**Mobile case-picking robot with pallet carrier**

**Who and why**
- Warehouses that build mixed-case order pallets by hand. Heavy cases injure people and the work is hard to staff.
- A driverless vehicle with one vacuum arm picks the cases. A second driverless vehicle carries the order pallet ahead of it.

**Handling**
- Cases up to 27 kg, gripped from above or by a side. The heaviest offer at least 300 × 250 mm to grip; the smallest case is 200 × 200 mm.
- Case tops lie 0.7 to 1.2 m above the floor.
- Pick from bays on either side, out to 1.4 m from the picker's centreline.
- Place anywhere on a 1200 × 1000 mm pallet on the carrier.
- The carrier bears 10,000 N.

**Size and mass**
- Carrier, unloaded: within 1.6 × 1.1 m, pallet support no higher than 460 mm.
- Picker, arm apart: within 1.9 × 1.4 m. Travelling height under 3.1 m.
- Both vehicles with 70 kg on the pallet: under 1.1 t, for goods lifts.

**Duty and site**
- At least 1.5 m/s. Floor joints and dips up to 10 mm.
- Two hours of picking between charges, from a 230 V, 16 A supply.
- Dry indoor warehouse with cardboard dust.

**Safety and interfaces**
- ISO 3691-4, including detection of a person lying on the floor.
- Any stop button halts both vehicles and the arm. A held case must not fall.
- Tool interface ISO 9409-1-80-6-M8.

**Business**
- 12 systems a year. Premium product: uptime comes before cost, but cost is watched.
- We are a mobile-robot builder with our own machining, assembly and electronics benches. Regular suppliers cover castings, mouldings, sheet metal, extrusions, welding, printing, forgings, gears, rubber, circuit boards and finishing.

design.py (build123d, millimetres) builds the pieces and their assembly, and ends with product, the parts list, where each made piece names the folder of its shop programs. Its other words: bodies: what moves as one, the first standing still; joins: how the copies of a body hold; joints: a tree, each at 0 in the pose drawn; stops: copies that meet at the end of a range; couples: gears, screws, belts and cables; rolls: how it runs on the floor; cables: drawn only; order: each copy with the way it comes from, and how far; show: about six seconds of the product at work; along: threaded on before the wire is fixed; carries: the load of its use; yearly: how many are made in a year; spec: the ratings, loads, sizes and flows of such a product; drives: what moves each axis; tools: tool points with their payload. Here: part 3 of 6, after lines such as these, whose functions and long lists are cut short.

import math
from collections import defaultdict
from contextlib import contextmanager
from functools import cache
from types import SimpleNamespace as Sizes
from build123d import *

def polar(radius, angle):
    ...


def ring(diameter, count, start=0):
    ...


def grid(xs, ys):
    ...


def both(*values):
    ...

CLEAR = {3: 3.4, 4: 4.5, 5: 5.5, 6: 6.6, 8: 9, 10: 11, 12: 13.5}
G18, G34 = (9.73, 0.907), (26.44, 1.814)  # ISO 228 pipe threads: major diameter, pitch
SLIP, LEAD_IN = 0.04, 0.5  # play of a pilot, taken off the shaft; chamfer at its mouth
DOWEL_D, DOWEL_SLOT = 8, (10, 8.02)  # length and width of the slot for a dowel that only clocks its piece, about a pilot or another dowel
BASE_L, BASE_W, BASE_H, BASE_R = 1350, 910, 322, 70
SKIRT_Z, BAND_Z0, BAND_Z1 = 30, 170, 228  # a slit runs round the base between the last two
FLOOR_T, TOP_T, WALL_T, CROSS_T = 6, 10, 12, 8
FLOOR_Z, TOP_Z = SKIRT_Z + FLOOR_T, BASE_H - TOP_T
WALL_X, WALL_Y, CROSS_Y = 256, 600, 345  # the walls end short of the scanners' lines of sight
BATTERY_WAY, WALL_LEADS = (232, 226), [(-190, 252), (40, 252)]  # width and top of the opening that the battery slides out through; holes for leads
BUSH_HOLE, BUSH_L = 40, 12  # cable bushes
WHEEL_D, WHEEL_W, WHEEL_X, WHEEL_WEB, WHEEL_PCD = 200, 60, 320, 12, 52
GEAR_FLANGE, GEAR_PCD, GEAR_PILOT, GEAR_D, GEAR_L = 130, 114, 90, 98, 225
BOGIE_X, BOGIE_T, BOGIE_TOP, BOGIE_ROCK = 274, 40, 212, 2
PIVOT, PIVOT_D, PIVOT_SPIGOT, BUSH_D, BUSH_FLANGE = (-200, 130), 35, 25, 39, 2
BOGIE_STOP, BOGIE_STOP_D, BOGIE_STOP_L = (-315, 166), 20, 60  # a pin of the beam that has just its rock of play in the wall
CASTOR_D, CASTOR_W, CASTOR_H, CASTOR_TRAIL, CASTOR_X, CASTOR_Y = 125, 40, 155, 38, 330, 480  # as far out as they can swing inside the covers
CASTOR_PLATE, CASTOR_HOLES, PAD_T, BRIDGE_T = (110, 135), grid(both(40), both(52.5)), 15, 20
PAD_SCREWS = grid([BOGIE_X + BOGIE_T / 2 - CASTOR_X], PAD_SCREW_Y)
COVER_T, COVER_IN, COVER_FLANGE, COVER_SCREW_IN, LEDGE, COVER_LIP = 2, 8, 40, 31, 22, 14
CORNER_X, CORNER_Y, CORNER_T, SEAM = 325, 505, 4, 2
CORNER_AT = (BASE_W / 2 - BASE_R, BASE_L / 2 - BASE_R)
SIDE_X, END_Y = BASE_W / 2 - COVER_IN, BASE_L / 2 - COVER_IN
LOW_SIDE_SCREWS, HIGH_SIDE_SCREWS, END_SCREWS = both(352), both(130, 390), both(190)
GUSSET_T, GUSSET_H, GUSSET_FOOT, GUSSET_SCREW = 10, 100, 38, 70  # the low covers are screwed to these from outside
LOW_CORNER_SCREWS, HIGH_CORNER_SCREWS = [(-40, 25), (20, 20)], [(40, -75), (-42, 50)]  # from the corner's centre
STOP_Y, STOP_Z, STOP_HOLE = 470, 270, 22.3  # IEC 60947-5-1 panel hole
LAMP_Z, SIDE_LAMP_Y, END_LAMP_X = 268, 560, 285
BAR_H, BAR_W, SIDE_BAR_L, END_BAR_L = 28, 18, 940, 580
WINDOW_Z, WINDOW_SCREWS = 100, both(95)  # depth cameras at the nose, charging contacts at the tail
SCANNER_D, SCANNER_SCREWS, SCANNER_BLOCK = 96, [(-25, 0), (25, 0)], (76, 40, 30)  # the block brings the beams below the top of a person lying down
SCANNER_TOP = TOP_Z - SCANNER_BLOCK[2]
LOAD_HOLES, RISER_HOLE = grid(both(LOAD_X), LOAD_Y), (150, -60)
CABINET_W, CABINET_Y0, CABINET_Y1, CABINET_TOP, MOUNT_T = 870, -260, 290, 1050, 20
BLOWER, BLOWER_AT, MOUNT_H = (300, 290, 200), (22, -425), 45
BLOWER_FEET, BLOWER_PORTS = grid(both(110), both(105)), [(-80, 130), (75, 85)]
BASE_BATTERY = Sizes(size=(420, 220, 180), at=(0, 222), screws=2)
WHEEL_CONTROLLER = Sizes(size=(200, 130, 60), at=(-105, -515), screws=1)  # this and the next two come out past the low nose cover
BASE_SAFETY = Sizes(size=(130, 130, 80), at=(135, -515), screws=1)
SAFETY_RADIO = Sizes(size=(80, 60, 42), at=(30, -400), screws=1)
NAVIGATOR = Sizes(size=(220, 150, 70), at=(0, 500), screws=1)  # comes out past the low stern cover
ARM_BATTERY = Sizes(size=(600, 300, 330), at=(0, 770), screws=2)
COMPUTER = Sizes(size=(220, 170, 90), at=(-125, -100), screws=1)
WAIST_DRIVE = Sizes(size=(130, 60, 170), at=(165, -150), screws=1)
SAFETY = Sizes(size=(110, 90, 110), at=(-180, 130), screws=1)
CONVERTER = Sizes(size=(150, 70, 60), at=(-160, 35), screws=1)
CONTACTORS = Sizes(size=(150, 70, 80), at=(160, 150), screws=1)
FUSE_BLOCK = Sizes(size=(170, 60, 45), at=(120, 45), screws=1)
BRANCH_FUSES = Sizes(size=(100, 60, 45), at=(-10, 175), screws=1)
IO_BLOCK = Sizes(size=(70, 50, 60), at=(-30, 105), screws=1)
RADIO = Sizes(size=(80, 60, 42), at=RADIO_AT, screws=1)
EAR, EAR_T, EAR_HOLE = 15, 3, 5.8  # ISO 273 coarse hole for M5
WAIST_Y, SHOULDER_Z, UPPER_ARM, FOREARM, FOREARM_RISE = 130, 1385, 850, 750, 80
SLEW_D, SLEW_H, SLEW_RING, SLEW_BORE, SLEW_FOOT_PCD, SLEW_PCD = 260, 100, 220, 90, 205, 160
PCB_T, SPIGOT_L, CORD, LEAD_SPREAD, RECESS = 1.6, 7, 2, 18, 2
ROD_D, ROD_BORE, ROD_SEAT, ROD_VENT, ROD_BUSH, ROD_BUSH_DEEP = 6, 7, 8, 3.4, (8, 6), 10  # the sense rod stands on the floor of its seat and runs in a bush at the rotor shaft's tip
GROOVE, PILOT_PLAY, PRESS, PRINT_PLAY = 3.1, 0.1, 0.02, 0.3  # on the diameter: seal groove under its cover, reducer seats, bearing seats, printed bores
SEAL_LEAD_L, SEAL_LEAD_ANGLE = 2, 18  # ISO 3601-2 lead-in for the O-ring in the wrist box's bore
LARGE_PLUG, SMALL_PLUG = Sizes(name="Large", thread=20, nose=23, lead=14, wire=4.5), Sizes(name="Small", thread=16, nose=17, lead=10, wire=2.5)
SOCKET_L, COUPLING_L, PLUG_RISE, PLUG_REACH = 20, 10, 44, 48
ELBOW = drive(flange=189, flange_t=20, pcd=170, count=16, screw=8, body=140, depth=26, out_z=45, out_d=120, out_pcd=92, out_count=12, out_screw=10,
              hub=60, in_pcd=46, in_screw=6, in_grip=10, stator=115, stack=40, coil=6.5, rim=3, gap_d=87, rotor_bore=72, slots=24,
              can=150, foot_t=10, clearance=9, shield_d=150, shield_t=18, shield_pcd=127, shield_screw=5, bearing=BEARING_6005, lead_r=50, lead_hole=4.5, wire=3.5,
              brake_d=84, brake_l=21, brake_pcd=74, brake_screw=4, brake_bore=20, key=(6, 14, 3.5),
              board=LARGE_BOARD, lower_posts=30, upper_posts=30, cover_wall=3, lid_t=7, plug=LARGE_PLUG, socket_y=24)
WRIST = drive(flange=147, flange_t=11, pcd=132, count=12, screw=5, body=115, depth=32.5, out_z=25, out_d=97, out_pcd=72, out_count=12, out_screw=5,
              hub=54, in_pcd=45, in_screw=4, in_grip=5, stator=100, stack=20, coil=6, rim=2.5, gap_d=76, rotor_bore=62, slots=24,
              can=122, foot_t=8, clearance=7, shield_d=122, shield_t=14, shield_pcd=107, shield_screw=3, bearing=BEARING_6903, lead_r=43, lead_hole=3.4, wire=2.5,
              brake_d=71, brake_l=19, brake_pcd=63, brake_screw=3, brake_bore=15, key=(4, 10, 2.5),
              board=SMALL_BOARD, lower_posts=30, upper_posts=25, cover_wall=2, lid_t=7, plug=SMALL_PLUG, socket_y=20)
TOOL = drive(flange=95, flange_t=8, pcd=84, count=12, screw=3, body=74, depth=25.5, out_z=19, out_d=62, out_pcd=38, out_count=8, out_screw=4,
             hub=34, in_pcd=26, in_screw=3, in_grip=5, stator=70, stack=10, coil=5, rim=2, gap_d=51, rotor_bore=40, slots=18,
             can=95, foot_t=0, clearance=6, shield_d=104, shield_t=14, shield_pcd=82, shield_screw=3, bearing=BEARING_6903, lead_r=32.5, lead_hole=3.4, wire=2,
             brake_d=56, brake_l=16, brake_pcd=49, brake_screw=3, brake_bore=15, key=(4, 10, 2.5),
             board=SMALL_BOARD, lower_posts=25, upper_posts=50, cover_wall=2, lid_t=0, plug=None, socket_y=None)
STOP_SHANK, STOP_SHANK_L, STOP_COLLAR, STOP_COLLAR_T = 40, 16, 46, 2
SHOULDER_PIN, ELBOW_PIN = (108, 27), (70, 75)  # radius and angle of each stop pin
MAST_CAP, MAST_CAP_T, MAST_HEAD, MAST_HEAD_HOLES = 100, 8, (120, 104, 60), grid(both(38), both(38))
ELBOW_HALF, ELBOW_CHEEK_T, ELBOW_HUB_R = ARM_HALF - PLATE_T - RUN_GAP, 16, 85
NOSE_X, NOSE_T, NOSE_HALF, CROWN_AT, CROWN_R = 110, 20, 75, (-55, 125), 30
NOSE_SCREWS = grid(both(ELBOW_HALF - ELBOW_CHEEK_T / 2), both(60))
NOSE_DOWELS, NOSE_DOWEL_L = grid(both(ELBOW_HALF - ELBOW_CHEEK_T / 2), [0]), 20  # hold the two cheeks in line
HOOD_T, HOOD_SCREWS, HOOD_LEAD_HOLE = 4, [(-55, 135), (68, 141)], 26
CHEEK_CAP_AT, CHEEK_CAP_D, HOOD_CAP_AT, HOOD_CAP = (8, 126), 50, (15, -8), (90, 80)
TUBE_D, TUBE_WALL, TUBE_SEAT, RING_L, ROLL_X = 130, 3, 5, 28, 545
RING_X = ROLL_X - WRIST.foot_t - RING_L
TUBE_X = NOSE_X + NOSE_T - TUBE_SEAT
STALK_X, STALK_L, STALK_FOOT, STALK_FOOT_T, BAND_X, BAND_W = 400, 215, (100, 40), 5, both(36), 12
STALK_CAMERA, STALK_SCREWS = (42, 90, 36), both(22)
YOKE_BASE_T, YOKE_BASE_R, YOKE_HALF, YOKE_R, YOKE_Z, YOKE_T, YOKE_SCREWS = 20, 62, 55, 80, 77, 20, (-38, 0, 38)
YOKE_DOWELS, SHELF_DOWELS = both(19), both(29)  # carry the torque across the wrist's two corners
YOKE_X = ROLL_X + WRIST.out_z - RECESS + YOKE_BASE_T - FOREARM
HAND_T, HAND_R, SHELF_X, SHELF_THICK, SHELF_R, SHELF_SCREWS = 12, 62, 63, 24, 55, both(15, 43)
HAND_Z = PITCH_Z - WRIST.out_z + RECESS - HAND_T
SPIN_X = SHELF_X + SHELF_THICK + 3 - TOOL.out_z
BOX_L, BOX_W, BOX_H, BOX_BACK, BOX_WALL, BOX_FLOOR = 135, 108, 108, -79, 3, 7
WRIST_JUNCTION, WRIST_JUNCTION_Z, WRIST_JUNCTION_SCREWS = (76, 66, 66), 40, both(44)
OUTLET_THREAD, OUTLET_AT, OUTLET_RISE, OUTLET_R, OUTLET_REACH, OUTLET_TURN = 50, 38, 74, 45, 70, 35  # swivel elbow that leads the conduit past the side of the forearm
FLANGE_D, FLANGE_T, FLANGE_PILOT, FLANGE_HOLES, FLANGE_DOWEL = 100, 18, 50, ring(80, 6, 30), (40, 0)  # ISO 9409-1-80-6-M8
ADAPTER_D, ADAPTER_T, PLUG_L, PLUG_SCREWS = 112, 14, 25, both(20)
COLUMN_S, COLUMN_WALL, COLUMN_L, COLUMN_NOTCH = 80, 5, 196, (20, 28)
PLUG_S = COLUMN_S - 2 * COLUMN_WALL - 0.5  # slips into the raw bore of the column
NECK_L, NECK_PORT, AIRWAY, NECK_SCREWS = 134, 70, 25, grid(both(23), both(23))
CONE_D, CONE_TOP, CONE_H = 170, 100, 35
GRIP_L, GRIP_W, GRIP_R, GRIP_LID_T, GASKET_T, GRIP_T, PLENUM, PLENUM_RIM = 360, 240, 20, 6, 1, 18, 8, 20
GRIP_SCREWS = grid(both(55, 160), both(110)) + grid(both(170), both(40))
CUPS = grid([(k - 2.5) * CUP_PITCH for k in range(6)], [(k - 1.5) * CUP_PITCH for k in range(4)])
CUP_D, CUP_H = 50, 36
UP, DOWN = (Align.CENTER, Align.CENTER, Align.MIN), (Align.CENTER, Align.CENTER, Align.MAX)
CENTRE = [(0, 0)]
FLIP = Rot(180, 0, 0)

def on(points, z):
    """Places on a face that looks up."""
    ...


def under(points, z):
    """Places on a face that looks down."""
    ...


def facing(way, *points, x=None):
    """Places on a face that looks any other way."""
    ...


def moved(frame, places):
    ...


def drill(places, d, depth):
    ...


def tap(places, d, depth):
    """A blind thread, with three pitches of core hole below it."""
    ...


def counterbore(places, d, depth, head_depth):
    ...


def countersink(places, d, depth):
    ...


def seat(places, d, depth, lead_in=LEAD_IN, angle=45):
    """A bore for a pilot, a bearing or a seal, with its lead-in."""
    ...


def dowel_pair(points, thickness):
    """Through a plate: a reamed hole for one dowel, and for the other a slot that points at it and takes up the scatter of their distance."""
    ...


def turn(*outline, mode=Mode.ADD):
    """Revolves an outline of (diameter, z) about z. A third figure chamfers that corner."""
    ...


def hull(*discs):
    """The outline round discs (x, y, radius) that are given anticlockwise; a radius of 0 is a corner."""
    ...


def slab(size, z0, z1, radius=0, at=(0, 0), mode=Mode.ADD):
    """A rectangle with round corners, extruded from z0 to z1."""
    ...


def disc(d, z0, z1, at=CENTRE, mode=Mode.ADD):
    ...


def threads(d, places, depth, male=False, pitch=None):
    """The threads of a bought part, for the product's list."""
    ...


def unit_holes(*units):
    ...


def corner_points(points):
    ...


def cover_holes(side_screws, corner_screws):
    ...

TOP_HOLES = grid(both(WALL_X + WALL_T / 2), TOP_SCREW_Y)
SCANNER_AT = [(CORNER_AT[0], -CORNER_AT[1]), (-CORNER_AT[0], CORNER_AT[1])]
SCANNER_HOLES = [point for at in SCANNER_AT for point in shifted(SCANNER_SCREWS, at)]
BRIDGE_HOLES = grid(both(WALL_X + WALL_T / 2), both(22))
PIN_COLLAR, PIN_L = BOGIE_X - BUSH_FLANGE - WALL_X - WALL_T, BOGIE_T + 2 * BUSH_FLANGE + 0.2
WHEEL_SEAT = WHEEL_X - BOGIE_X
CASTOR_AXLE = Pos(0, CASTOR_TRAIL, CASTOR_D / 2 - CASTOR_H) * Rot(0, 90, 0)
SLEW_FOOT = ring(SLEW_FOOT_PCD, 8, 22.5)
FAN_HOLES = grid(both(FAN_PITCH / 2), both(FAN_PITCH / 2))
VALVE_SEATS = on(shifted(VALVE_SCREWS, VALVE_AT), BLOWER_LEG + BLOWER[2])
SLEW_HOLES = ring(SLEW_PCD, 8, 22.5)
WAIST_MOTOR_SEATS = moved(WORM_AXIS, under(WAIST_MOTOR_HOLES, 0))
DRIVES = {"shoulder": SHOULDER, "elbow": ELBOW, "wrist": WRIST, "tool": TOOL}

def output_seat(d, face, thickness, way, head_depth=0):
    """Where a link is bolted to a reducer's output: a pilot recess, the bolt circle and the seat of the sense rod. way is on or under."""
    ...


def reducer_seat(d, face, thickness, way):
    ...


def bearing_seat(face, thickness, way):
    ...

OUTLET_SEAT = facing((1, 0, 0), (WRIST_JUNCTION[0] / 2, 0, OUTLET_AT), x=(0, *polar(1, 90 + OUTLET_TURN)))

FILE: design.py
# ================================================================ elbow and forearm
def elbow_outline(inset=0, past=0):
    return hull((0, 0, ELBOW_HUB_R - inset), (NOSE_X + past, FOREARM_RISE - NOSE_HALF + inset, 0), (NOSE_X + past, FOREARM_RISE + NOSE_HALF - inset, 0), (*CROWN_AT, CROWN_R - inset))


def elbow_cheek():
    extrude(elbow_outline(), amount=ELBOW_CHEEK_T, dir=(0, 0, 1))
    drill(on(HOOD_SCREWS, ELBOW_CHEEK_T), CLEAR[4], ELBOW_CHEEK_T)
    tap(facing((1, 0, 0), *[(NOSE_X, FOREARM_RISE + y, ELBOW_CHEEK_T / 2) for _, y in NOSE_SCREWS[:2]]), 8, 18)
    drill(facing((1, 0, 0), (NOSE_X, FOREARM_RISE, ELBOW_CHEEK_T / 2)), 8, NOSE_DOWEL_L / 2)


@cache
def make_elbow_drive_cheek():
    with BuildPart() as plate:
        elbow_cheek()
        output_seat(ELBOW, ELBOW_CHEEK_T, ELBOW_CHEEK_T, on)
    return plate.part


@cache
def make_elbow_bearing_cheek():
    with BuildPart() as plate:
        elbow_cheek()
        bearing_seat(0, ELBOW_CHEEK_T, under)
        seat(under([polar(*ELBOW_PIN)], 0), STOP_SHANK, ELBOW_CHEEK_T)
        drill(under([CHEEK_CAP_AT], 0), CHEEK_CAP_D - 10, ELBOW_CHEEK_T)
    return plate.part


HOOD_HALF, HOOD_TOP = ELBOW_HALF - ELBOW_CHEEK_T, FOREARM_RISE + NOSE_HALF
HOOD_LEAD = facing((-1, 0, 0), (-ELBOW_HUB_R, FOREARM_RISE, 0))  # the roll drive's lead goes in here, plug first
HOOD_HATCH = Plane((HOOD_CAP_AT[0], HOOD_TOP, HOOD_CAP_AT[1]), x_dir=(1, 0, 0), z_dir=(0, 1, 0))


@cache
def make_elbow_hood():
    with BuildPart() as hood:
        extrude(elbow_outline(), amount=HOOD_HALF, both=True)
        extrude(elbow_outline(HOOD_T, 0.01), amount=HOOD_HALF, both=True, mode=Mode.SUBTRACT)
        for x, y in HOOD_SCREWS:
            slab((12, HOOD_TOP - y + 4), -HOOD_HALF, HOOD_HALF, 2, (x, (HOOD_TOP + y) / 2 - 4))
        drill(on(HOOD_SCREWS, HOOD_HALF) + under(HOOD_SCREWS, -HOOD_HALF), 3.4, 16)
        with BuildSketch(HOOD_HATCH):
            RectangleRounded(HOOD_CAP[0] - 12, HOOD_CAP[1] - 12, 28)
        extrude(amount=-HOOD_T, mode=Mode.SUBTRACT)
        drill(HOOD_LEAD, HOOD_LEAD_HOLE, 2 * HOOD_T)
        slab((2, 400), -HOOD_HALF, HOOD_HALF, 0, (NOSE_X + 0.7, 0), Mode.SUBTRACT)
    return hood.part


@cache
def make_hood_cap():
    with BuildPart() as cap:
        slab(HOOD_CAP, 0, 7, 34)
        chamfer(cap.edges().group_by(Axis.Z)[-1], 4)
        slab((HOOD_CAP[0] - 12.4, HOOD_CAP[1] - 12.4), -HOOD_T, 0, 27.8)
    return cap.part


@cache
def make_cheek_cap():
    with BuildPart() as cap:
        turn((CHEEK_CAP_D - 16, -8), (CHEEK_CAP_D - 10.4, -8, 1), (CHEEK_CAP_D - 10.4, 0), (CHEEK_CAP_D, 0), (CHEEK_CAP_D, 2.5, 1.5), (0, 2.5), (0, 0), (CHEEK_CAP_D - 16, 0))
    return cap.part


@cache
def make_nose_plate():
    """x runs across the arm."""
    with BuildPart() as nose:
        slab((2 * ELBOW_HALF, 2 * NOSE_HALF), 0, NOSE_T, 3)
        drill(on(CENTRE, NOSE_T), TUBE_D + 0.2, TUBE_SEAT)
        drill(on(CENTRE, NOSE_T), TUBE_D - 30, NOSE_T)
        drill(on(NOSE_SCREWS, NOSE_T), CLEAR[8], NOSE_T)
        drill(under(NOSE_DOWELS, 0), 8, NOSE_DOWEL_L / 2 + 1)
    return nose.part


TUBE_L = RING_X + TUBE_SEAT - TUBE_X


@cache
def make_forearm_tube():
    with BuildPart() as tube:
        disc(TUBE_D, 0, TUBE_L)
        drill(on(CENTRE, TUBE_L), TUBE_D - 2 * TUBE_WALL, TUBE_L)
    return tube.part


@cache
def make_forearm_ring():
    bore = WRIST.can + 0.8  # room for what the weld draws
    with BuildPart() as collar:
        turn((TUBE_D + 0.2, 0, LEAD_IN), (WRIST.flange, 0, 1), (WRIST.flange, RING_L, 0.5), (bore, RING_L, LEAD_IN), (bore, TUBE_SEAT), (TUBE_D + 0.2, TUBE_SEAT))
        tap(on(WRIST.flange_holes, RING_L), WRIST.screw, 13)
    return collar.part


STALK_TOP = TUBE_D / 2 + STALK_L - 62


@cache
def make_camera_stalk():
    """x runs along the forearm's axis and z away from it."""
    with BuildPart() as stalk:
        for z, size in ((TUBE_D / 2 - 4, (56, 30)), (TUBE_D / 2 + 45, (36, 26)), (STALK_TOP - 5, (22, 22))):
            with BuildSketch(Plane.XY.offset(z)):
                RectangleRounded(*size, 6)
        loft(ruled=True)
        with BuildSketch(Plane.YZ):
            Circle(TUBE_D / 2 + STALK_FOOT_T)
            Rectangle(STALK_FOOT[1], TUBE_D, align=(Align.CENTER, Align.MIN), mode=Mode.INTERSECT)
        extrude(amount=STALK_FOOT[0] / 2, both=True)
        Cylinder(TUBE_D / 2, 2 * STALK_FOOT[0], rotation=(0, 90, 0), mode=Mode.SUBTRACT)
        slab((30, 60), STALK_TOP - 5, STALK_TOP, 6)
        drill(on(grid([0], STALK_SCREWS), STALK_TOP), CLEAR[4], 5)
    return stalk.part


@cache
def make_band_clamp():
    """Worm-drive band round the tube and the stalk's foot; z runs along the tube."""
    outer, half = TUBE_D / 2 + STALK_FOOT_T, STALK_FOOT[1] / 2
    rise = math.sqrt(outer**2 - half**2)
    with BuildPart() as band:
        for grow, mode in ((0.8, Mode.ADD), (0, Mode.SUBTRACT)):
            with BuildSketch() as outline:
                add(hull((0, 0, TUBE_D / 2 + grow), (half, rise, grow), (-half, rise, grow)))
                with BuildSketch(mode=Mode.ADD):
                    Circle(outer + grow)
                    Rectangle(2 * half, 2 * outer, align=(Align.CENTER, Align.MIN), mode=Mode.INTERSECT)
                    Rectangle(2 * half, rise - 5, align=(Align.CENTER, Align.MIN), mode=Mode.SUBTRACT)
            extrude(amount=BAND_W / 2, both=True, mode=mode)
        slab((26, 11), -BAND_W / 2, BAND_W / 2, 3, (0, -TUBE_D / 2 - 5.7))
    return band.part


@cache
def make_stalk_camera():
    length, width, height = STALK_CAMERA
    with BuildPart() as camera:
        slab((length, width), 0, height, 8)
        chamfer(camera.edges().group_by(Axis.Z)[-1], 3)
        with Locations(*facing((1, 0, 0), *[(length / 2, y, height / 2) for y in both(24)])):
            Cylinder(11, 5, align=UP)
        drill(under(grid([0], STALK_SCREWS), 0), 4, 9)
    return camera.part


# ================================================================ wrist
YOKE_HOLES, YOKE_PINS = grid([YOKE_Z + YOKE_T / 2], YOKE_SCREWS), grid([YOKE_Z + YOKE_T / 2], YOKE_DOWELS)


@cache
def make_yoke_base():
    """x runs toward the yoke's arm; the face at z = 0 looks at the hand."""
    with BuildPart() as base:
        extrude(hull((0, 0, YOKE_BASE_R), (YOKE_Z + YOKE_T, -YOKE_HALF, 0), (YOKE_Z + YOKE_T, YOKE_HALF, 0)), amount=YOKE_BASE_T, dir=(0, 0, 1))
        output_seat(WRIST, YOKE_BASE_T, YOKE_BASE_T, on, 5.5)
        drill(on(YOKE_HOLES, YOKE_BASE_T), CLEAR[8], YOKE_BASE_T)
        dowel_pair(YOKE_PINS, YOKE_BASE_T)
    return base.part


@cache
def make_yoke_arm():
    with BuildPart() as arm:
        extrude(hull((0, 0, YOKE_R), (YOKE_X, YOKE_HALF, 0), (YOKE_X, -YOKE_HALF, 0)), amount=YOKE_T, dir=(0, 0, 1))
        drill(on(CENTRE, YOKE_T), WRIST.flange + 1, YOKE_T - WRIST.flange_t)
        reducer_seat(WRIST, WRIST.flange_t, WRIST.flange_t, on)
        tap(facing((-1, 0, 0), *[(YOKE_X, y, YOKE_T / 2) for y in YOKE_SCREWS]), 8, 18)
        drill(facing((-1, 0, 0), *[(YOKE_X, y, YOKE_T / 2) for y in YOKE_DOWELS]), 8, 17)
    return arm.part


HAND_HOLES, HAND_PINS = grid([SHELF_X + SHELF_THICK / 2], SHELF_SCREWS), grid([SHELF_X + SHELF_THICK / 2], SHELF_DOWELS)


@cache
def make_hand_plate():
    with BuildPart() as plate:
        extrude(hull((0, 0, HAND_R), (SHELF_X + SHELF_THICK, -SHELF_R, 0), (SHELF_X + SHELF_THICK, SHELF_R, 0)), amount=HAND_T, dir=(0, 0, 1))
        output_seat(WRIST, HAND_T, HAND_T, on)
        counterbore(on(HAND_HOLES, HAND_T), 6, HAND_T, 6.5)
        dowel_pair(HAND_PINS, HAND_T)
    return plate.part


SHELF_FLOOR = SHELF_X + SHELF_THICK - SPIN_X - TOOL.flange_t


@cache
def make_hand_shelf():
    """x runs toward the hand plate, z up the tool."""
    with BuildPart() as shelf:
        extrude(hull((0, 0, SHELF_R), (HAND_Z, -SHELF_R, 0), (HAND_Z, SHELF_R, 0)), amount=SHELF_THICK, dir=(0, 0, 1))
        drill(on(CENTRE, SHELF_THICK), TOOL.flange + 1, SHELF_THICK - SHELF_FLOOR)
        seat(on(CENTRE, SHELF_FLOOR), TOOL.body, SHELF_FLOOR)
        counterbore(under(TOOL.flange_holes, 0), TOOL.screw, SHELF_FLOOR, 3)
        tap(facing((1, 0, 0), *[(HAND_Z, y, SHELF_THICK / 2) for y in SHELF_SCREWS]), 6, 13)
        drill(facing((1, 0, 0), *[(HAND_Z, y, SHELF_THICK / 2) for y in SHELF_DOWELS]), 8, 14)
    return shelf.part


BOX_LID = TOOL.lid_at - TOOL.rim_at
BOX_SEATS = facing((0, 1, 0), *[(x, -BOX_BACK, WRIST_JUNCTION_Z) for x in WRIST_JUNCTION_SCREWS])


@cache
def make_wrist_box():
    """Covers the tool drive. It stands on the end shield at z = 0, and y runs backward."""
    middle = (0, -BOX_BACK - BOX_L / 2)
    posts = [(x, -y) for x, y in TOOL.post_holes]
    with BuildPart() as box:
        slab((BOX_W, BOX_L), 0, BOX_H, 8, middle)
        chamfer(box.edges().group_by(Axis.Z)[-1], 3)
        slab((BOX_W - 2 * BOX_WALL, BOX_L - 2 * BOX_WALL), BOX_FLOOR, BOX_H - BOX_WALL, 5, middle, Mode.SUBTRACT)
        seat(under(CENTRE, 0), TOOL.shield_d - 2 * TOOL.cover_wall + PRINT_PLAY, BOX_FLOOR, SEAL_LEAD_L, SEAL_LEAD_ANGLE)
        disc(13, BOX_LID, BOX_H - BOX_WALL, posts)
        drill(on(posts, BOX_H), 8, BOX_H - BOX_LID - 4)
        drill(on(posts, BOX_H), CLEAR[3], BOX_H - BOX_LID)
        with Locations(*BOX_SEATS):
            Cylinder(6, 12, align=DOWN)
        drill(BOX_SEATS, 6, 10)
        drill(facing((0, 1, 0), (0, -BOX_BACK, WRIST_JUNCTION_Z)), 20, BOX_WALL)
        with Locations(*[(x, middle[1] + y, 8) for x in both(BOX_W / 2) for y in both(30, 42, 54)]):
            Box(2, 5, BOX_H - 18, align=UP, mode=Mode.SUBTRACT)  # flutes
        for y in both(44):  # ribs that bear on the hand plate when the conduit pulls
            slab((12, 6), 4, 40, 1, (6.5 - HAND_Z, y))
    return box.part


@cache
def make_insert():
    with BuildPart() as insert:
        turn((5, -8), (6, -8), (6, 0), (5, 0))
    return insert.part


@cache
def make_tool_flange():
    """ISO 9409-1-80-6-M8; its face lies on z = 0."""
    with BuildPart() as flange:
        turn((0, 6), (FLANGE_PILOT, 6), (FLANGE_PILOT, 0, LEAD_IN), (FLANGE_D, 0, 1), (FLANGE_D, FLANGE_T, 1), (TOOL.out_d, FLANGE_T, LEAD_IN), (TOOL.out_d, FLANGE_T - RECESS), (0, FLANGE_T - RECESS))
        counterbore(under(TOOL.output_holes, 6), TOOL.out_screw, FLANGE_T, 4.5)
        drill(on(CENTRE, FLANGE_T - RECESS), ROD_D + 0.1, ROD_SEAT)
        drill(on(CENTRE, FLANGE_T), ROD_VENT, FLANGE_T)
        drill(under(FLANGE_HOLES, 0), 8, FLANGE_T)
        drill(under([FLANGE_DOWEL], 0), 8, 10)
    return flange.part


# ================================================================ gripper; z runs up the tool
PLUG_Z = PLUG_L / 2


def plug_holes(z, half):
    return [place for side in both(1) for place in facing((0, side, 0), *[(x, side * half, z) for x in PLUG_SCREWS])]


@cache
def make_tool_adapter():
    with BuildPart() as adapter:
        disc(ADAPTER_D, -ADAPTER_T, 0)
        turn((0, 0), (FLANGE_PILOT - SLIP, 0), (FLANGE_PILOT - SLIP, 5, LEAD_IN), (0, 5))
        slab((PLUG_S, PLUG_S), -ADAPTER_T - PLUG_L, -ADAPTER_T, 3)
        counterbore(under(FLANGE_HOLES, -ADAPTER_T - PLUG_L), 8, ADAPTER_T + PLUG_L, PLUG_L + 8)
        with BuildSketch():
            with Locations(FLANGE_DOWEL):
                SlotOverall(*DOWEL_SLOT)
        extrude(amount=-10, mode=Mode.SUBTRACT)
        tap(plug_holes(-ADAPTER_T - PLUG_Z, PLUG_S / 2), 6, 13)
    return adapter.part


@cache
def make_tool_column():
    with BuildPart() as column:
        slab((COLUMN_S, COLUMN_S), 0, COLUMN_L)
        slab((COLUMN_S - 2 * COLUMN_WALL,) * 2, 0, COLUMN_L, mode=Mode.SUBTRACT)
        with BuildSketch(Plane.YZ):
            SlotOverall(2 * COLUMN_NOTCH[1], COLUMN_NOTCH[0], rotation=90)
        extrude(amount=COLUMN_S, both=True, mode=Mode.SUBTRACT)
        countersink(plug_holes(PLUG_Z, COLUMN_S / 2) + plug_holes(COLUMN_L - PLUG_Z, COLUMN_S / 2), 6, COLUMN_WALL)
    return column.part


NECK_PORT_AT = facing((0, -1, 0), (0, -PLUG_S / 2, NECK_PORT))


@cache
def make_tool_neck():
    with BuildPart() as neck:
        Box(PLUG_S, PLUG_S, NECK_L, align=UP)
        drill(under(CENTRE, 0), AIRWAY, NECK_PORT + 16)
        drill(NECK_PORT_AT, G34[0], 18)
        drill(NECK_PORT_AT, 24.5, PLUG_S / 2)
        tap(under(NECK_SCREWS, 0), 8, 20)
        tap(plug_holes(NECK_L - PLUG_Z, PLUG_S / 2), 6, 13)
    return neck.part


@cache
def make_hose_tail():
    with BuildPart() as tail:
        turn((20, -14), (G34[0], -14), (G34[0], 0), (30, 0), (30, 20), (33, 20), (30, 30), (33, 30), (30, 40), (25, 40), (20, 8))
        with BuildSketch():
            RegularPolygon(18, 6, major_radius=False)
            Circle(14, mode=Mode.SUBTRACT)
        extrude(amount=8)
    return tail.part


@cache
def make_gripper_hub():
    with BuildPart() as hub:
        turn((AIRWAY, 0, 1), (CONE_D, 0, 0.5), (CONE_D, 5), (CONE_TOP, CONE_H), (AIRWAY, CONE_H, 1))
        drill(on(NECK_SCREWS, CONE_H), CLEAR[8], CONE_H)
    return hub.part


GRIP_HOLES = [(y, x) for x, y in GRIP_SCREWS]
CUP_AT = [(y, x) for x, y in CUPS]
PLENUM_SIZE = (GRIP_W - 2 * PLENUM_RIM, GRIP_L - 2 * PLENUM_RIM)


@cache
def make_gripper_lid():
    with BuildPart() as lid:
        slab((GRIP_W, GRIP_L), 0, GRIP_LID_T, GRIP_R)
        drill(on(GRIP_HOLES, GRIP_LID_T), CLEAR[5], GRIP_LID_T)
        drill(on(NECK_SCREWS, GRIP_LID_T), CLEAR[8], GRIP_LID_T)
        drill(on(CENTRE, GRIP_LID_T), AIRWAY, GRIP_LID_T)
    return lid.part


@cache
def make_gripper_gasket():
    with BuildPart() as gasket:
        slab((GRIP_W, GRIP_L), 0, GASKET_T, GRIP_R)
        slab(PLENUM_SIZE, 0, GASKET_T, GRIP_R, mode=Mode.SUBTRACT)
        drill(on(GRIP_HOLES, GASKET_T), CLEAR[5], GASKET_T)
    return gasket.part


@cache
def make_cup_plate():
    with BuildPart() as plate:
        slab((GRIP_W, GRIP_L), 0, GRIP_T, GRIP_R)
        slab(PLENUM_SIZE, GRIP_T - PLENUM, GRIP_T, GRIP_R, mode=Mode.SUBTRACT)
        drill(on(CUP_AT, GRIP_T), G18[0], GRIP_T)
        tap(on(GRIP_HOLES, GRIP_T), 5, 13)
    return plate.part


@cache
def make_cup_fitting():
    with BuildPart() as fitting:
        turn((4, -12), (8, -12), (8, 0), (G18[0], 0), (G18[0], 7.5, 0.5), (4, 7.5))
        with BuildSketch():
            RegularPolygon(7, 6, major_radius=False)
            Circle(3, mode=Mode.SUBTRACT)
        extrude(amount=-5)
    return fitting.part

@cache
def make_cup():
    outside = [(12.8, -5), (12.8, -12), (46.8, -19), (46.8, -20.5), (30, -27), (CUP_D, -CUP_H)]
    with BuildPart() as cup:
        turn(*outside, *[(d - 4.8, z) for d, z in reversed(outside)])
    return cup.part


# ================================================================ list of pieces
PIECES = {}
ALUMINIUM, SHEET, PROFILE, STEEL, NYLON = "aluminium 6061-T6", "aluminium 5052-H32", "aluminium 6063-T6", "mild steel S235", "PA12"
BRIGHT, BLACK, BLACK_PAINT, GREY_PAINT = "aluminium", "black anodised", "black paint", "#5a5d60 paint"


def made(material, finish, *names, like=None):
    for name in names:
        PIECES[name] = {"folder": (like or name).lower().replace(" ", "_"), "material": material, "finish": finish}


def bought(name, sold_as, material, finish, grams, *tapped, **more):
    PIECES[name] = {"bought": sold_as, "material": material, "finish": finish, "grams": grams, **more}
    if tapped:
        PIECES[name]["threads"] = [thread for group in tapped for thread in group]


COVERS = {SHEET: ("Low side cover", "Low end cover", "High side cover", "High end cover", "High stern cover"), NYLON: ("Low right corner", "Low left corner", "High right corner", "High left corner")}
for material, names in COVERS.items():
    made(material, GREY_PAINT, *names)
    for name in names:
        made(material, BLACK_PAINT, f"Carrier {name.lower()}", like=name)
made(STEEL, BLACK_PAINT, "Chassis floor", "Chassis wall", "Cross wall", "Cover gusset", "Support plate", "Support beam", "Support skirt", "Riser")
made(STEEL, "zinc steel", "Pivot washer")
made("steel C45", "steel", "Pivot pin", "Stub axle", "Stop pin")
made(ALUMINIUM, BLACK_PAINT, "Base top", "Scanner block")
made(ALUMINIUM, BRIGHT, "Castor bridge", "Castor pad", "Bogie beam", "Deck plate", "Brace", "Mounting plate", "Electronics tray", "Rack shelf", "Mast foot", "Forearm ring", "Tool flange", "Tool adapter")
made(PROFILE, BRIGHT, "Deck rail", "Cross rail", "Sill", "Post", "Rack post", "Rack rail", "Front rail", "Side rail", "Tool column", "Heat bridge")
made(SHEET, BRIGHT, "Front panel", "Rear panel", "Fan panel", "Rack panel")
made("acrylic", "clear", "Window panel")
made(PROFILE, "#3c3e42 anodised", "Mast")
made(ALUMINIUM, BLACK, "Turret plate", "Drive cheek", "Bearing cheek", "Turret web", "Waist lug", "Waist post", "Mast cap", "Top web", "Bottom web", "Elbow drive cheek", "Elbow bearing cheek", "Nose plate", "Forearm tube",
     "Yoke base", "Yoke arm", "Hand plate", "Hand shelf", "Tool neck", "Gripper hub", "Gripper lid", "Cup plate")
made("aluminium 7075-T6", BLACK, "Shoulder plate", "Elbow plate")
made(NYLON, "black plastic", "Saddle", "Elbow hood", "Camera stalk")
made(NYLON, "#2a6fd0 plastic", "Hood cap", "Cheek cap")
made(NYLON, "#9a9da2 plastic", "Wrist box")
made("rubber NBR", "black rubber", "Gripper gasket")
made("FR4", "green", "Large driver board", "Small driver board")

WHEEL_MOTOR = "wheel servo motor 48 V 1 kW with 16:1 planetary gearbox, encoder and spring-applied 48 V brake of 90 N m at the wheel"
CASTOR = "swivel castor 125 x 40, plate 135 x 110, polyurethane, 400 kg"
STOP_BUTTON = "emergency stop button 22 mm, two opening contacts 24 V 3 A"
NOSE_STOP = "emergency stop button 22 mm with yellow collar 60, two opening contacts 24 V 3 A"
BLOWER_SET = "side-channel vacuum blower 48 V 900 W, 25 kPa, with filter, silencers, relief valve and 24 V run input"
BEACON = "LED beacon 24 V 3 W, M20 foot"
SLEW = "worm slewing gearbox 7 inch, 73:1, with four-point bearing"
WAIST_MOTOR = "servo motor 48 V 750 W with 4:1 planetary stage, brake and multi-turn absolute encoder"
CUP = "bellows suction cup 50 mm, 1.5 folds, silicone, 36 N at 25 kPa, on a G1/8 fitting with flow check valve"
bought("Pivot bush", "flanged plain bush 35 x 39 x 16, steel and PTFE", "steel", "steel", 30)
bought("Wheel motor", WHEEL_MOTOR, "steel", "black paint", 7000)
bought("Wheel motor flange", WHEEL_MOTOR, "steel", "steel", 1100, threads(8, on(ring(WHEEL_PCD, 6), WHEEL_SEAT), 16))
bought("Drive wheel", "flanged drive wheel 200 x 60, polyurethane on cast iron, 800 kg", "polyurethane", "black plastic", 4800)
bought("Castor plate", CASTOR, "steel", "zinc steel", 600)
bought("Castor fork", CASTOR, "steel", "zinc steel", 550)
bought("Castor wheel", CASTOR, "polyurethane", "black plastic", 800)
bought("Side light bar", "LED light bar 24 V 10 W, 940 long", "PC", "#18e070 plastic", 420)
bought("End light bar", "LED light bar 24 V 6 W, 580 long", "PC", "#18e070 plastic", 260)
bought("Lamp", "LED signal lamp 24 V 1 W, self-adhesive", "PC", "#d8d0ff plastic", 12)
for name, sold_as, collar in (("Stop button", STOP_BUTTON, "#d8d8d8 plastic"), ("Nose stop", NOSE_STOP, "yellow plastic"), ("Cabinet stop", NOSE_STOP, "yellow plastic")):
    bought(name, sold_as, "PA6", collar, 40, threads(22, on(CENTRE, 0), 13, male=True))
    bought(f"{name} head", sold_as, "PA6", "red plastic", 15)
bought("Brake release", "key switch 22 mm, two closing and two opening contacts 48 V 3 A", "PA6", "black plastic", 70, threads(22, on(CENTRE, 0), 13, male=True))
bought("Stop nut", "panel nut M22 x 1", "PA6", "black plastic", 2, threads(22, on(CENTRE, 6), 6))
bought("Scanner", "safety laser scanner 24 V 7 W, 275 degrees, resolution 70 mm", "aluminium", "black plastic", 1150, threads(6, on(SCANNER_SCREWS, 0), 12))
bought("Depth camera bar", "twin depth camera 24 V 7 W", "aluminium", "black plastic", 300, threads(5, under(grid(WINDOW_SCREWS, [0]), 0), 10))
bought("Charging contacts", "charging contact block 48 V 40 A", "PA6", "black plastic", 350, threads(5, under(grid(WINDOW_SCREWS, [0]), 0), 10))
UNITS = {"Base battery": (BASE_BATTERY, "lithium battery 48 V 2 kWh with protection, thermistors and fuse", "black paint", 19000),
         "Wheel controller": (WHEEL_CONTROLLER, "two-axis servo controller 48 V 2 x 60 A with brake outputs and safe torque off", BRIGHT, 1500),
         "Base safety controller": (BASE_SAFETY, "safety controller 24 V with 48 to 24 V converter and two contactors", "yellow plastic", 1200),
         "Safety radio": (SAFETY_RADIO, "two-channel wireless safety link 24 V 3 W, PL e, opens when its partner falls silent", "yellow plastic", 250),
         "Navigation computer": (NAVIGATOR, "navigation computer 24 V 40 W with radio", BRIGHT, 1800),
         "Arm battery": (ARM_BATTERY, "LiFePO4 battery 48 V 4.8 kWh with protection, thermistors, main fuse and fused charger 230 V 10 A", "#303236 paint", 48000),
         "Vision computer": (COMPUTER, "vision and motion computer 24 V 150 W with network switch and tilt sensor", "black paint", 3500),
         "Waist servo drive": (WAIST_DRIVE, "servo drive 48 V 60 A with brake output and safe torque off", "blue plastic", 1200),
         "Safety controller": (SAFETY, "safety controller 24 V 5 W with speed and position monitor, and delayed relay outputs 48 V 6 A", "yellow plastic", 500),
         "Converter": (CONVERTER, "DC converter 48 to 24 V 480 W", BRIGHT, 900),
         "Contactors": (CONTACTORS, "twin contactor 48 V 200 A with precharge, 24 V coils", "grey plastic", 1100),
         "Fuse block": (FUSE_BLOCK, "fuse block 58 V: 150, 30, 15 and 5 A", "black plastic", 450),
         "Branch fuses": (BRANCH_FUSES, "fuse block 58 V: 100 and 40 A", "black plastic", 250),
         "Output block": (IO_BLOCK, "field bus block 24 V, four outputs of 2 A that keep their state if the bus fails", "grey plastic", 150),
         "Radio": (RADIO, "wireless bridge 24 V 6 W", "black plastic", 250)}
for name, (_, sold_as, finish, grams) in UNITS.items():
    bought(name, sold_as, "aluminium", finish, grams)
bought("Pallet", "wooden pallet 1200 x 1000", "pine", "pine", 20000, prop=True)
bought("Wide carton", "filled carton 430 x 280 x 200", "card", "#b08c5c paint", 8000, prop=True)
bought("Tall carton", "filled carton 260 x 170 x 255", "card", "#b08c5c paint", 4500, prop=True)
bought("Rail cap", "end cap with ribbed pegs for profile 50 x 100", "PA6", "black plastic", 18)
bought("Fan", "axial fan 120 x 120 x 25, 24 V 4 W, with finger guard and tapped corners", "PBT-GF30", "black plastic", 172, threads(4, on(FAN_HOLES, 25), 25))
bought("Fan filter", "filter guard for fan 120 x 120, with washable mat", "PA6", "black plastic", 40)
bought("Blower", BLOWER_SET, "aluminium", "white paint", 15000, threads(8, under(BLOWER_FEET, 0), 16), threads(5, VALVE_SEATS, 12))
bought("Release valve", "3/2 vacuum solenoid valve DN25, 24 V 20 W, normally open, with sealed flange, spigot 32 and silencer", "aluminium", "black plastic", 1000)
bought("Panel latch", "turn-button panel retainer 22 x 56", "stainless steel 304", "stainless steel", 30)
bought("Blower silencer", BLOWER_SET, "PA6", "black plastic", 40)
bought("Rubber mount", "rubber mount 50 x 45, M8 male and female", "rubber NR", "black rubber", 130, threads(8, under(CENTRE, 0), 12), threads(8, on(CENTRE, MOUNT_H + 12), 12, male=True))
bought("Charging inlet", "surface inlet IEC 60309, 230 V 16 A, with two auxiliary contacts that a plug opens", "PA6", "#1f45c0 plastic", 380)
bought("Cable bush", "ribbed push-in cable bush for hole 40, EPDM", "rubber EPDM", "black rubber", 6)
bought("Trunk bush", "ribbed push-in cable bush for hole 70, EPDM", "rubber EPDM", "black rubber", 11)
bought("Split grommet", "split strain-relief grommet for hole 26 and lead 10, EPDM", "rubber EPDM", "black rubber", 8)
bought("Gap pad", "thermal gap pad 75 x 8 x 3, 6 W/mK, self-adhesive", "silicone", "grey rubber", 5)
bought("Toothed washer", "toothed lock washer DIN 6798 A 5.3", "spring steel", "zinc steel", 0.3)
bought("Earth lug", "ring terminal M5 for 2.5 mm2", "copper", "copper", 1)
bought("Beacon", BEACON, "PC", "black plastic", 180, threads(20, on(CENTRE, 0), MOUNT_T, male=True))
bought("Beacon lens", BEACON, "PC", "#2a6fd0 plastic", 50)
bought("Isolator", "battery isolator switch 48 V 250 A, M20 foot", "PA6", "orange plastic", 260, threads(20, on(CENTRE, 0), MOUNT_T, male=True))
bought("Eye bolt", "eye bolt DIN580 M10, 230 kg, steel C15E, zinc-plated", "steel", "blackened steel", 93, threads(10, on(CENTRE, 0), 17, male=True))
bought("Slew housing", SLEW, "cast iron", "black paint", 14000, threads(12, under(SLEW_FOOT, 0), 24), threads(6, WAIST_MOTOR_SEATS, 14))
bought("Slew ring", SLEW, "steel", "black paint", 9000, threads(12, on(SLEW_HOLES, SLEW_H), 24))
bought("Slew worm", SLEW, "steel", "steel", 3000)
bought("Waist motor", WAIST_MOTOR, "aluminium", BRIGHT, 3200)
bought("Waist motor shaft", WAIST_MOTOR, "steel", "steel", 130)
bought("Stop pad", "polyurethane sleeve 32 x 40 x 16", "polyurethane", "orange plastic", 9)
bought("Waist pad", "polyurethane sleeve 20 x 28 x 25", "polyurethane", "black plastic", 9)
bought("Mast camera", "stereo camera head with projector, 24 V 20 W", "aluminium", "black paint", 1600, threads(5, under(MAST_HEAD_HOLES, 0), 12))
bought("Stalk camera", "depth camera 24 V 4 W", "aluminium", "black paint", 130, threads(4, under(grid([0], STALK_SCREWS), 0), 9))
bought("Junction box", "junction box 110 x 66, 48 V 100 A, with keyed plugs, brake chopper and fuses of 50, 30, 20, 20 and 10 A", "PA6", "black plastic", 450)
bought("Mast junction box", "junction box 110 x 66 with keyed plugs, 24 V", "PA6", "black plastic", 250)
bought("Wrist junction box", "junction box 76 x 66 with keyed plugs and vacuum switch, 48 V 20 A", "PA6", "black plastic", 180, threads(OUTLET_THREAD, OUTLET_SEAT, 14, pitch=1.5))
bought("Conduit elbow", "swivel elbow 90 degrees for conduit 52, M50", "PA6", "black plastic", 110, threads(OUTLET_THREAD, on(CENTRE, 0), 12, True, 1.5))
for kind, amps, grams in ((LARGE_PLUG, 30, (45, 110)), (SMALL_PLUG, 14, (22, 45))):  # two power contacts and two cores carry each pole
    contacts = f"M{kind.nose}, keyed, 4 x {amps} A and 6 signal contacts"
    bought(f"{kind.name} socket", f"sealed hybrid socket {contacts}", "zinc", "black paint", grams[0], threads(kind.thread, on(CENTRE, 0), 7, male=True), threads(kind.nose, on(CENTRE, SOCKET_L), COUPLING_L, True, 1))
    bought(f"{kind.name} plug", f"hybrid plug {contacts}, with coupling nut and cord grip", "zinc", "black paint", grams[1], threads(kind.nose, under(CENTRE, SOCKET_L - COUPLING_L), COUPLING_L, pitch=1))
bought("Braking resistor", "braking resistor 3.3 ohm 300 W in aluminium case", "aluminium", BRIGHT, 720)
bought("Band clamp", "worm-drive hose clamp 130 to 150, band 12", "stainless steel 304", "stainless steel", 45, flexible=True)
bought("Hose tail", "hose tail G3/4 for hose 32", "aluminium", "black plastic", 45, threads(G34[0], on(CENTRE, 0), 14, True, G34[1]))
bought("Cup fitting", CUP, "aluminium", BRIGHT, 12.3, threads(G18[0], under(CENTRE, 0), 7.5, True, G18[1]))
bought("Suction cup", CUP, "silicone", "black rubber", 11)
bought("Encoder ring", "nonius encoder disc 34 x 15 x 5, 32 and 31 pole pairs of 1.5 on its face", "ferrite", "black plastic", 16)
bought("Encoder magnet", "encoder magnet 6 x 3, NdFeB N35H, magnetised across its diameter", "steel", "nickel", 0.6)
bought("Rod bush", "plain bush 6 x 8 x 6, bronze and PTFE", "bronze", "brass", 1)
for name, sold_as in (("Insert", "INSERT M5x8"), ("Washer", "ISO7089 M6"), ("Tapping screw", "TAPPING 4.2x25")):
    PIECES[name] = {"bought": sold_as}
for name in ("6005", "6903"):
    PIECES[f"Bearing {name} inner ring"], PIECES[f"Bearing {name} outer ring"] = {"bought": f"BEARING {name}"}, {"bought": f"BEARING {name}"}
for part, grams in (("inner", 50), ("outer", 82)):
    bought(f"Bearing 6910 {part} ring", "ball bearing 6910-2RS, 50 x 72 x 12", "steel", "steel", grams)

# Catalogue data of the joint drives: grams of the reducer's housing, output and input, of stator and rotor, and of brake and disc
CATALOGUE = {"shoulder": Sizes(reducer="cycloidal reducer 160:1, 1600 N m, with angular bearings and seals", ratio=160, grams=(7600, 7200, 1200), motor=(14, 2500, 850), brake=(16, 1000, 120), bearing="6005"),
             "elbow": Sizes(reducer="cycloidal reducer 160:1, 780 N m, with angular bearings and seals", ratio=160, grams=(4500, 4000, 800), motor=(6.6, 1400, 620), brake=(8, 560, 80), bearing="6005"),
             "wrist": Sizes(reducer="high-torque strain wave reducer 32, 120:1, 280 N m mean and 459 peak, with crossed roller bearing and seals", ratio=120, grams=(2700, 1150, 510), motor=(3.2, 590, 265), brake=(3, 370, 45), bearing="6903"),
             "tool": Sizes(reducer="hollow strain wave reducer 20, 100:1, with seals and a crossed roller bearing for 187 N m of tilt", ratio=100, grams=(830, 340, 165), motor=(0.75, 170, 75), brake=(1, 180, 30), bearing="6903")}
for size, d in DRIVES.items():
    data, name = CATALOGUE[size], size.title()
    motor, brake = f"frameless motor {d.stator} x {d.stack}, 48 V, {data.motor[0]} N m", f"spring-applied brake {d.brake_d}, 48 V, {data.brake[0]} N m"
    bought(f"{name} reducer", data.reducer, "steel", "steel", data.grams[0])
    bought(f"{name} reducer output", data.reducer, "steel", "steel", data.grams[1], threads(d.out_screw, on(d.output_holes, d.out_z), 2 * d.out_screw))
    bought(f"{name} reducer input", data.reducer, "steel", "steel", data.grams[2], threads(d.in_screw, under(d.input_holes, -d.hub_end), d.in_grip + 3))
    bought(f"{name} stator", motor, "steel", "copper", data.motor[1])
    bought(f"{name} rotor", motor, "steel", "steel", data.motor[2])
    bought(f"{name} brake", brake, "steel", "blackened steel", data.brake[1])
    bought(f"{name} brake disc", brake, "steel", "steel", data.brake[2])
    PIECES[f"{name} seal"] = {"bought": f"ORING {d.shield_d - 2 * d.cover_wall - 4}x{CORD}"}
    made(ALUMINIUM, BRIGHT if size == "shoulder" else BLACK, f"{name} motor housing", f"{name} end shield", *([f"{name} cover"] if d.lid_t else []))
    made("stainless steel 303", "stainless steel", f"{name} rotor shaft", f"{name} sense rod")


# ================================================================ where each copy goes, in the order of assembly
PLACES, BODIES = defaultdict(list), defaultdict(list)
ORDER, JOINS, JOINTS, STOPS, COUPLES, MOTORS, WHEELS = [], [], [], [], [], [], []
BENCH = [ORDER]  # the steps being written: those of the product, or of a group that is built aside
ABOVE, BELOW, HERE = (0, 0, 1), (0, 0, -1), Location()
SCREWS = {"Cap": "ISO4762", "Button": "ISO7380", "Flat": "ISO10642"}


def spot(frame, *point):
    return [round(value, 3) for value in (frame * Pos(*point)).position]


def heading(frame, way=ABOVE):
    return [round(value, 6) for value in (frame * Pos(*way)).position - frame.position]


def copy_of(name, body, place):
    PLACES[name].append(place)
    BODIES[body].append(f"{name}-{len(PLACES[name])}")
    return BODIES[body][-1]


def step(copies, frame, travel, way=ABOVE):
    BENCH[-1].append({"put": copies, "from": heading(frame, way), "travel": travel})
    return copies


def put(name, body, place, travel, way=ABOVE, join=None):
    """One copy, which comes along a way of its own frame. join: the kind, then the copies that it is joined to."""
    copy = step([copy_of(name, body, place)], place, travel, way)[0]
    if join:
        JOINS.extend([copy, other, join[0]] for other in join[1:])
    return copy


def put_all(name, body, places, travel, way=ABOVE, join=None):
    """Copies that come the same way and don't touch each other."""
    copies = step([copy_of(name, body, place) for place in places], places[0], travel, way)
    if join:
        JOINS.extend([copy, join[1], join[0]] for copy in copies)
    return copies


def put_unit(place, travel, parts, way=ABOVE):
    """The parts of one bought unit, each as name, body and, if it differs, place."""
    return step([copy_of(name, body, own[0] if own else place) for name, body, *own in parts], place, travel, way)


@contextmanager
def aside(name, frame, travel, way=ABOVE):
    BENCH.append([])
    yield
    steps = BENCH.pop()
    BENCH[-1].append({"group": name, "steps": steps})
    step([f"@{name}"], frame, travel, way)


def screws(kind, d, length, body, frame, places, sunk_by=0):
    """All go in with medium thread locker; those of the arm are of class 12.9."""
    name = f"{kind} screw M{d}x{length}"
    PIECES[name] = {"bought": f"{SCREWS[kind]} M{d}x{length}"}
    put_all(name, body, moved(frame, places), length + sunk_by + 2)


def dowels(length, body, places, held_by, d=8):
    PIECES[f"Dowel {d}x{length}"] = {"bought": f"ISO2338 {d}x{length}"}
    return put_all(f"Dowel {d}x{length}", body, places, length, join=("press", held_by))


def bushes(body, places, held_by, name="Cable bush"):
    put_all(name, body, places, BUSH_L + 2, join=("press", held_by))


def hinge(name, fixed, moving, frame, **more):
    JOINTS.append({"name": name, "type": "hinge", "on": fixed, "moves": moving, "at": spot(frame, 0, 0, 0), "axis": heading(frame), **more})


def frame_at(origin, z, x):
    return Location(Plane(origin, x_dir=x, z_dir=z))


def outward(angle, distance, z):
    """On an upright face that looks out along this angle: y is up, z points out."""
    return Rot(0, 0, angle) * frame_at((distance, 0, z), (1, 0, 0), (0, 1, 0))


def inward(angle, distance, z):
    return outward(angle, distance, z) * Rot(0, 180, 0)


def along_x(x, y, z):
    return frame_at((x, y, z), (1, 0, 0), (0, 1, 0))


def along_y(x, y, z):
    return frame_at((x, y, z), (0, 1, 0), (-1, 0, 0))


def electrical_unit(name, body, plate):
    unit = UNITS[name][0]
    put(name, body, plate * Pos(*unit.at), 400)
    screws("Cap", 5, 8, body, plate, on(unit_holes(unit), EAR_T))


def stop_button(name, body, face):
    put_unit(face, 45, [(name, body), (f"{name} head", body)])
    put("Stop nut", body, face * Pos(0, 0, -COVER_T - 6), 40, BELOW)


def castor(name, body, plate):
    wheel = put_unit(plate, 200, [("Castor plate", body), ("Castor fork", f"{name} fork"), ("Castor wheel", f"{name} wheel", plate * CASTOR_AXLE)], BELOW)[2]
    screws("Cap", 10, 16, body, plate, under(CASTOR_HOLES, -4))
    hinge(f"{name} swivel", body, f"{name} fork", plate)
    hinge(f"{name} wheel", f"{name} fork", f"{name} wheel", plate * CASTOR_AXLE)
    WHEELS.append([f"{name} wheel", wheel])


def bogie(name, body, base, side, wall):
    """A rocking beam with the drive wheel at one end and a castor at the other."""
    beam, wheel = f"{name} bogie", f"{name} wheel"
    pivot = base * frame_at((side * (WALL_X + WALL_T), *PIVOT), (side, 0, 0), (0, 1, 0))
    motor = base * frame_at((side * BOGIE_X, 0, WHEEL_D / 2), (side, 0, 0), (0, 1, 0))
    pad = base * Pos(side * CASTOR_X, -CASTOR_Y, CASTOR_H) * Rot(0, 0, 90 - 90 * side)
    stop = base * frame_at((side * (BOGIE_X + BOGIE_T), *BOGIE_STOP), (-side, 0, 0), (0, 1, 0))
    put("Pivot pin", body, pivot, 20)
    put("Pivot washer", body, pivot * Pos(0, 0, -WALL_T) * FLIP, 10)
    screws("Cap", 10, 20, body, pivot, under(CENTRE, -WALL_T - FLOOR_T))
    with aside(beam, pivot, 450):
        held = ("press", put("Bogie beam", beam, base * along_x(side * (BOGIE_X + BOGIE_T / 2) - BOGIE_T / 2, 0, 0), 10))
        pin, = dowels(BOGIE_STOP_L, beam, [stop], held[1], BOGIE_STOP_D)
        put("Pivot bush", beam, pivot * Pos(0, 0, PIN_COLLAR + BUSH_FLANGE) * FLIP, 20, join=held)
        put("Pivot bush", beam, pivot * Pos(0, 0, PIN_COLLAR + BUSH_FLANGE + BOGIE_T), 20, join=held)
        by = put_unit(motor, 70, [("Wheel motor", beam), ("Wheel motor flange", wheel)], BELOW)
        screws("Cap", 8, 35, beam, motor, under(ring(GEAR_PCD, 6), -10))
        WHEELS.append([wheel, put("Drive wheel", wheel, motor * Pos(0, 0, WHEEL_SEAT), 30)])
        screws("Cap", 8, 25, wheel, motor, on(ring(WHEEL_PCD, 6), WHEEL_SEAT + WHEEL_WEB))
        put("Castor pad", beam, pad, 30, BELOW)
        screws("Cap", 10, 55, beam, pad, on(PAD_SCREWS, BOGIE_TOP - CASTOR_H))
        castor(f"{name} front castor", beam, pad)
    put("Pivot washer", body, pivot * Pos(0, 0, PIN_COLLAR + PIN_L), 10)
    screws("Cap", 10, 20, body, pivot, on(CENTRE, PIN_COLLAR + PIN_L + FLOOR_T))
    hinge(beam, body, beam, pivot, range=both(BOGIE_ROCK), holds_by="load")  # it is the floor that moves and holds it
    STOPS.extend({"joint": beam, "at": end, "between": [pin, wall]} for end in both(BOGIE_ROCK))
    hinge(wheel, beam, wheel, motor)
    MOTORS.append({"joint": wheel, "by": by, "rated": 45, "peak": 130, "speed": 1150, "brake": True})


SIDES, ENDS = (0, 180), (270, 90)
CORNERS = [(1, 1, "right", 0), (-1, 1, "left", 0), (-1, -1, "right", 180), (1, -1, "left", 180)]


def vehicle(which, body, base):
    def cover(name):
        return f"Carrier {name.lower()}" if which == "carrier" else name

    def corner_at(sx, sy, angle, z):
        return base * Pos(sx * CORNER_AT[0], sy * CORNER_AT[1], z) * Rot(0, 0, angle)

    def light_bar(name, angle, distance, held_by):
        """Hangs under a high cover."""
        put(name, body, base * Rot(0, 0, angle - 90) * Pos(0, distance - 2 - BAR_W / 2, BAND_Z1) * FLIP, 30, join=("glue", held_by))

    floor = put("Chassis floor", body, base * Pos(0, 0, SKIRT_Z), 10)
    walls = [put("Chassis wall", body, base * along_x(x, 0, 0), 100, (0, 1, 0), ("weld", floor)) for x in (WALL_X, -WALL_X - WALL_T)]
    for y in both(CROSS_Y):
        put("Cross wall", body, base * outward(270, CROSS_T / 2 - y, (FLOOR_Z + TOP_Z) / 2), 300, (0, 1, 0), ("weld", floor, *walls))
    skirts = [(angle, SIDE_X, LOW_SIDE_SCREWS) for angle in SIDES] + [(angle, END_Y, END_SCREWS) for angle in ENDS]
    put_all("Cover gusset", body, [base * inward(angle, distance, FLOOR_Z) * frame_at((x + GUSSET_T / 2, 0, COVER_T), (-1, 0, 0), ABOVE) for angle, distance, xs in skirts for x in xs], 30, (0, 1, 0), ("weld", floor))
    for side, wall in zip((1, -1), walls):
        bushes(body, moved(base, facing((side, 0, 0), *[(side * (WALL_X + WALL_T), y, z) for y, z in WALL_LEADS])), wall)
    electrical_unit("Navigation computer", body, base * Pos(0, 0, FLOOR_Z))
    bridge = base * Pos(0, CASTOR_Y, CASTOR_H)
    put("Castor bridge", body, bridge, 850, (1, 0, 0))
    screws("Flat", 6, 30, body, bridge, under(BRIDGE_HOLES, 0))
    for side, hand, wall in zip((1, -1), ("left", "right"), walls):
        castor(f"{which} {hand} rear castor", body, bridge * Pos(side * CASTOR_X, 0))
        bogie(f"{which} {hand}", body, base, side, wall)
    for name in ("Base battery", "Wheel controller", "Base safety controller", "Safety radio"):
        electrical_unit(name, body, base * Pos(0, 0, FLOOR_Z))

    for angle in SIDES:
        put(cover("Low side cover"), body, base * inward(angle, SIDE_X, FLOOR_Z), 60, BELOW)
    for angle, unit in zip(ENDS, ("Depth camera bar", "Charging contacts")):
        face = base * inward(angle, END_Y, FLOOR_Z)
        with aside(f"{which} {unit.lower()}", face, 60, BELOW):
            put(cover("Low end cover"), body, face, 10)
            put(unit, body, face * Pos(0, WINDOW_Z - FLOOR_Z, COVER_T), 50)
            screws("Button", 5, 10, body, face, under(grid(WINDOW_SCREWS, [WINDOW_Z - FLOOR_Z]), 0))
    for sx, sy, hand, angle in CORNERS:
        put(cover(f"Low {hand} corner"), body, corner_at(sx, sy, angle, SKIRT_Z), 300)
    for angle, distance, xs in skirts:
        screws("Button", 6, 12, body, base * outward(angle, distance, FLOOR_Z), on(grid(xs, [GUSSET_SCREW]), 0))
    screws("Cap", 5, 10, body, base, on(corner_points(LOW_CORNER_SCREWS), FLOOR_Z + CORNER_T))

    with aside(f"{which} top", base, 200):
        bushes(body, moved(base, on([RISER_HOLE], BASE_H)), put("Base top", body, base * Pos(0, 0, TOP_Z), 10))
        for angle in SIDES:
            light_bar("Side light bar", angle, SIDE_X, put(cover("High side cover"), body, base * inward(angle, SIDE_X, BAND_Z1), 60, BELOW))
        for angle, name in zip(ENDS, ("High end cover", "High stern cover")):
            held = ("glue", put(cover(name), body, base * inward(angle, END_Y, BAND_Z1), 60, BELOW))
            light_bar("End light bar", angle, END_Y, held[1])
            put_all("Lamp", body, moved(base * outward(angle, END_Y, LAMP_Z), on(grid(both(END_LAMP_X), [0]), 0)), 20, join=held)
        screws("Cap", 5, 10, body, base, under(cover_holes(HIGH_SIDE_SCREWS, []), TOP_Z - COVER_T))
        for angle, y in grid(SIDES, both(STOP_Y)):
            stop_button("Stop button", body, base * outward(angle, SIDE_X, STOP_Z) * Pos(y, 0))
        stern = base * outward(ENDS[1], END_Y, STOP_Z)
        put("Brake release", body, stern, 45)
        put("Stop nut", body, stern * Pos(0, 0, -COVER_T - 6), 40, BELOW)
        for sx, sy, hand, angle in CORNERS:
            held = ("glue", put(cover(f"High {hand} corner"), body, corner_at(sx, sy, angle, BAND_Z1), 100, BELOW))
            put("Lamp", body, base * frame_at((sx * BASE_W / 2, sy * SIDE_LAMP_Y, LAMP_Z), (sx, 0, 0), (0, 1, 0)), 20, join=held)
        screws("Cap", 5, 12, body, base, under(corner_points(HIGH_CORNER_SCREWS), TOP_Z - CORNER_T))
        for name in ("Scanner block", "Scanner"):
            put_all(name, body, moved(base, on(SCANNER_AT, SCANNER_TOP)), 130, BELOW)
        screws("Flat", 6, 50, body, base, on(SCANNER_HOLES, BASE_H))
    screws("Flat", 6, 20, body, base, on(TOP_HOLES, BASE_H))
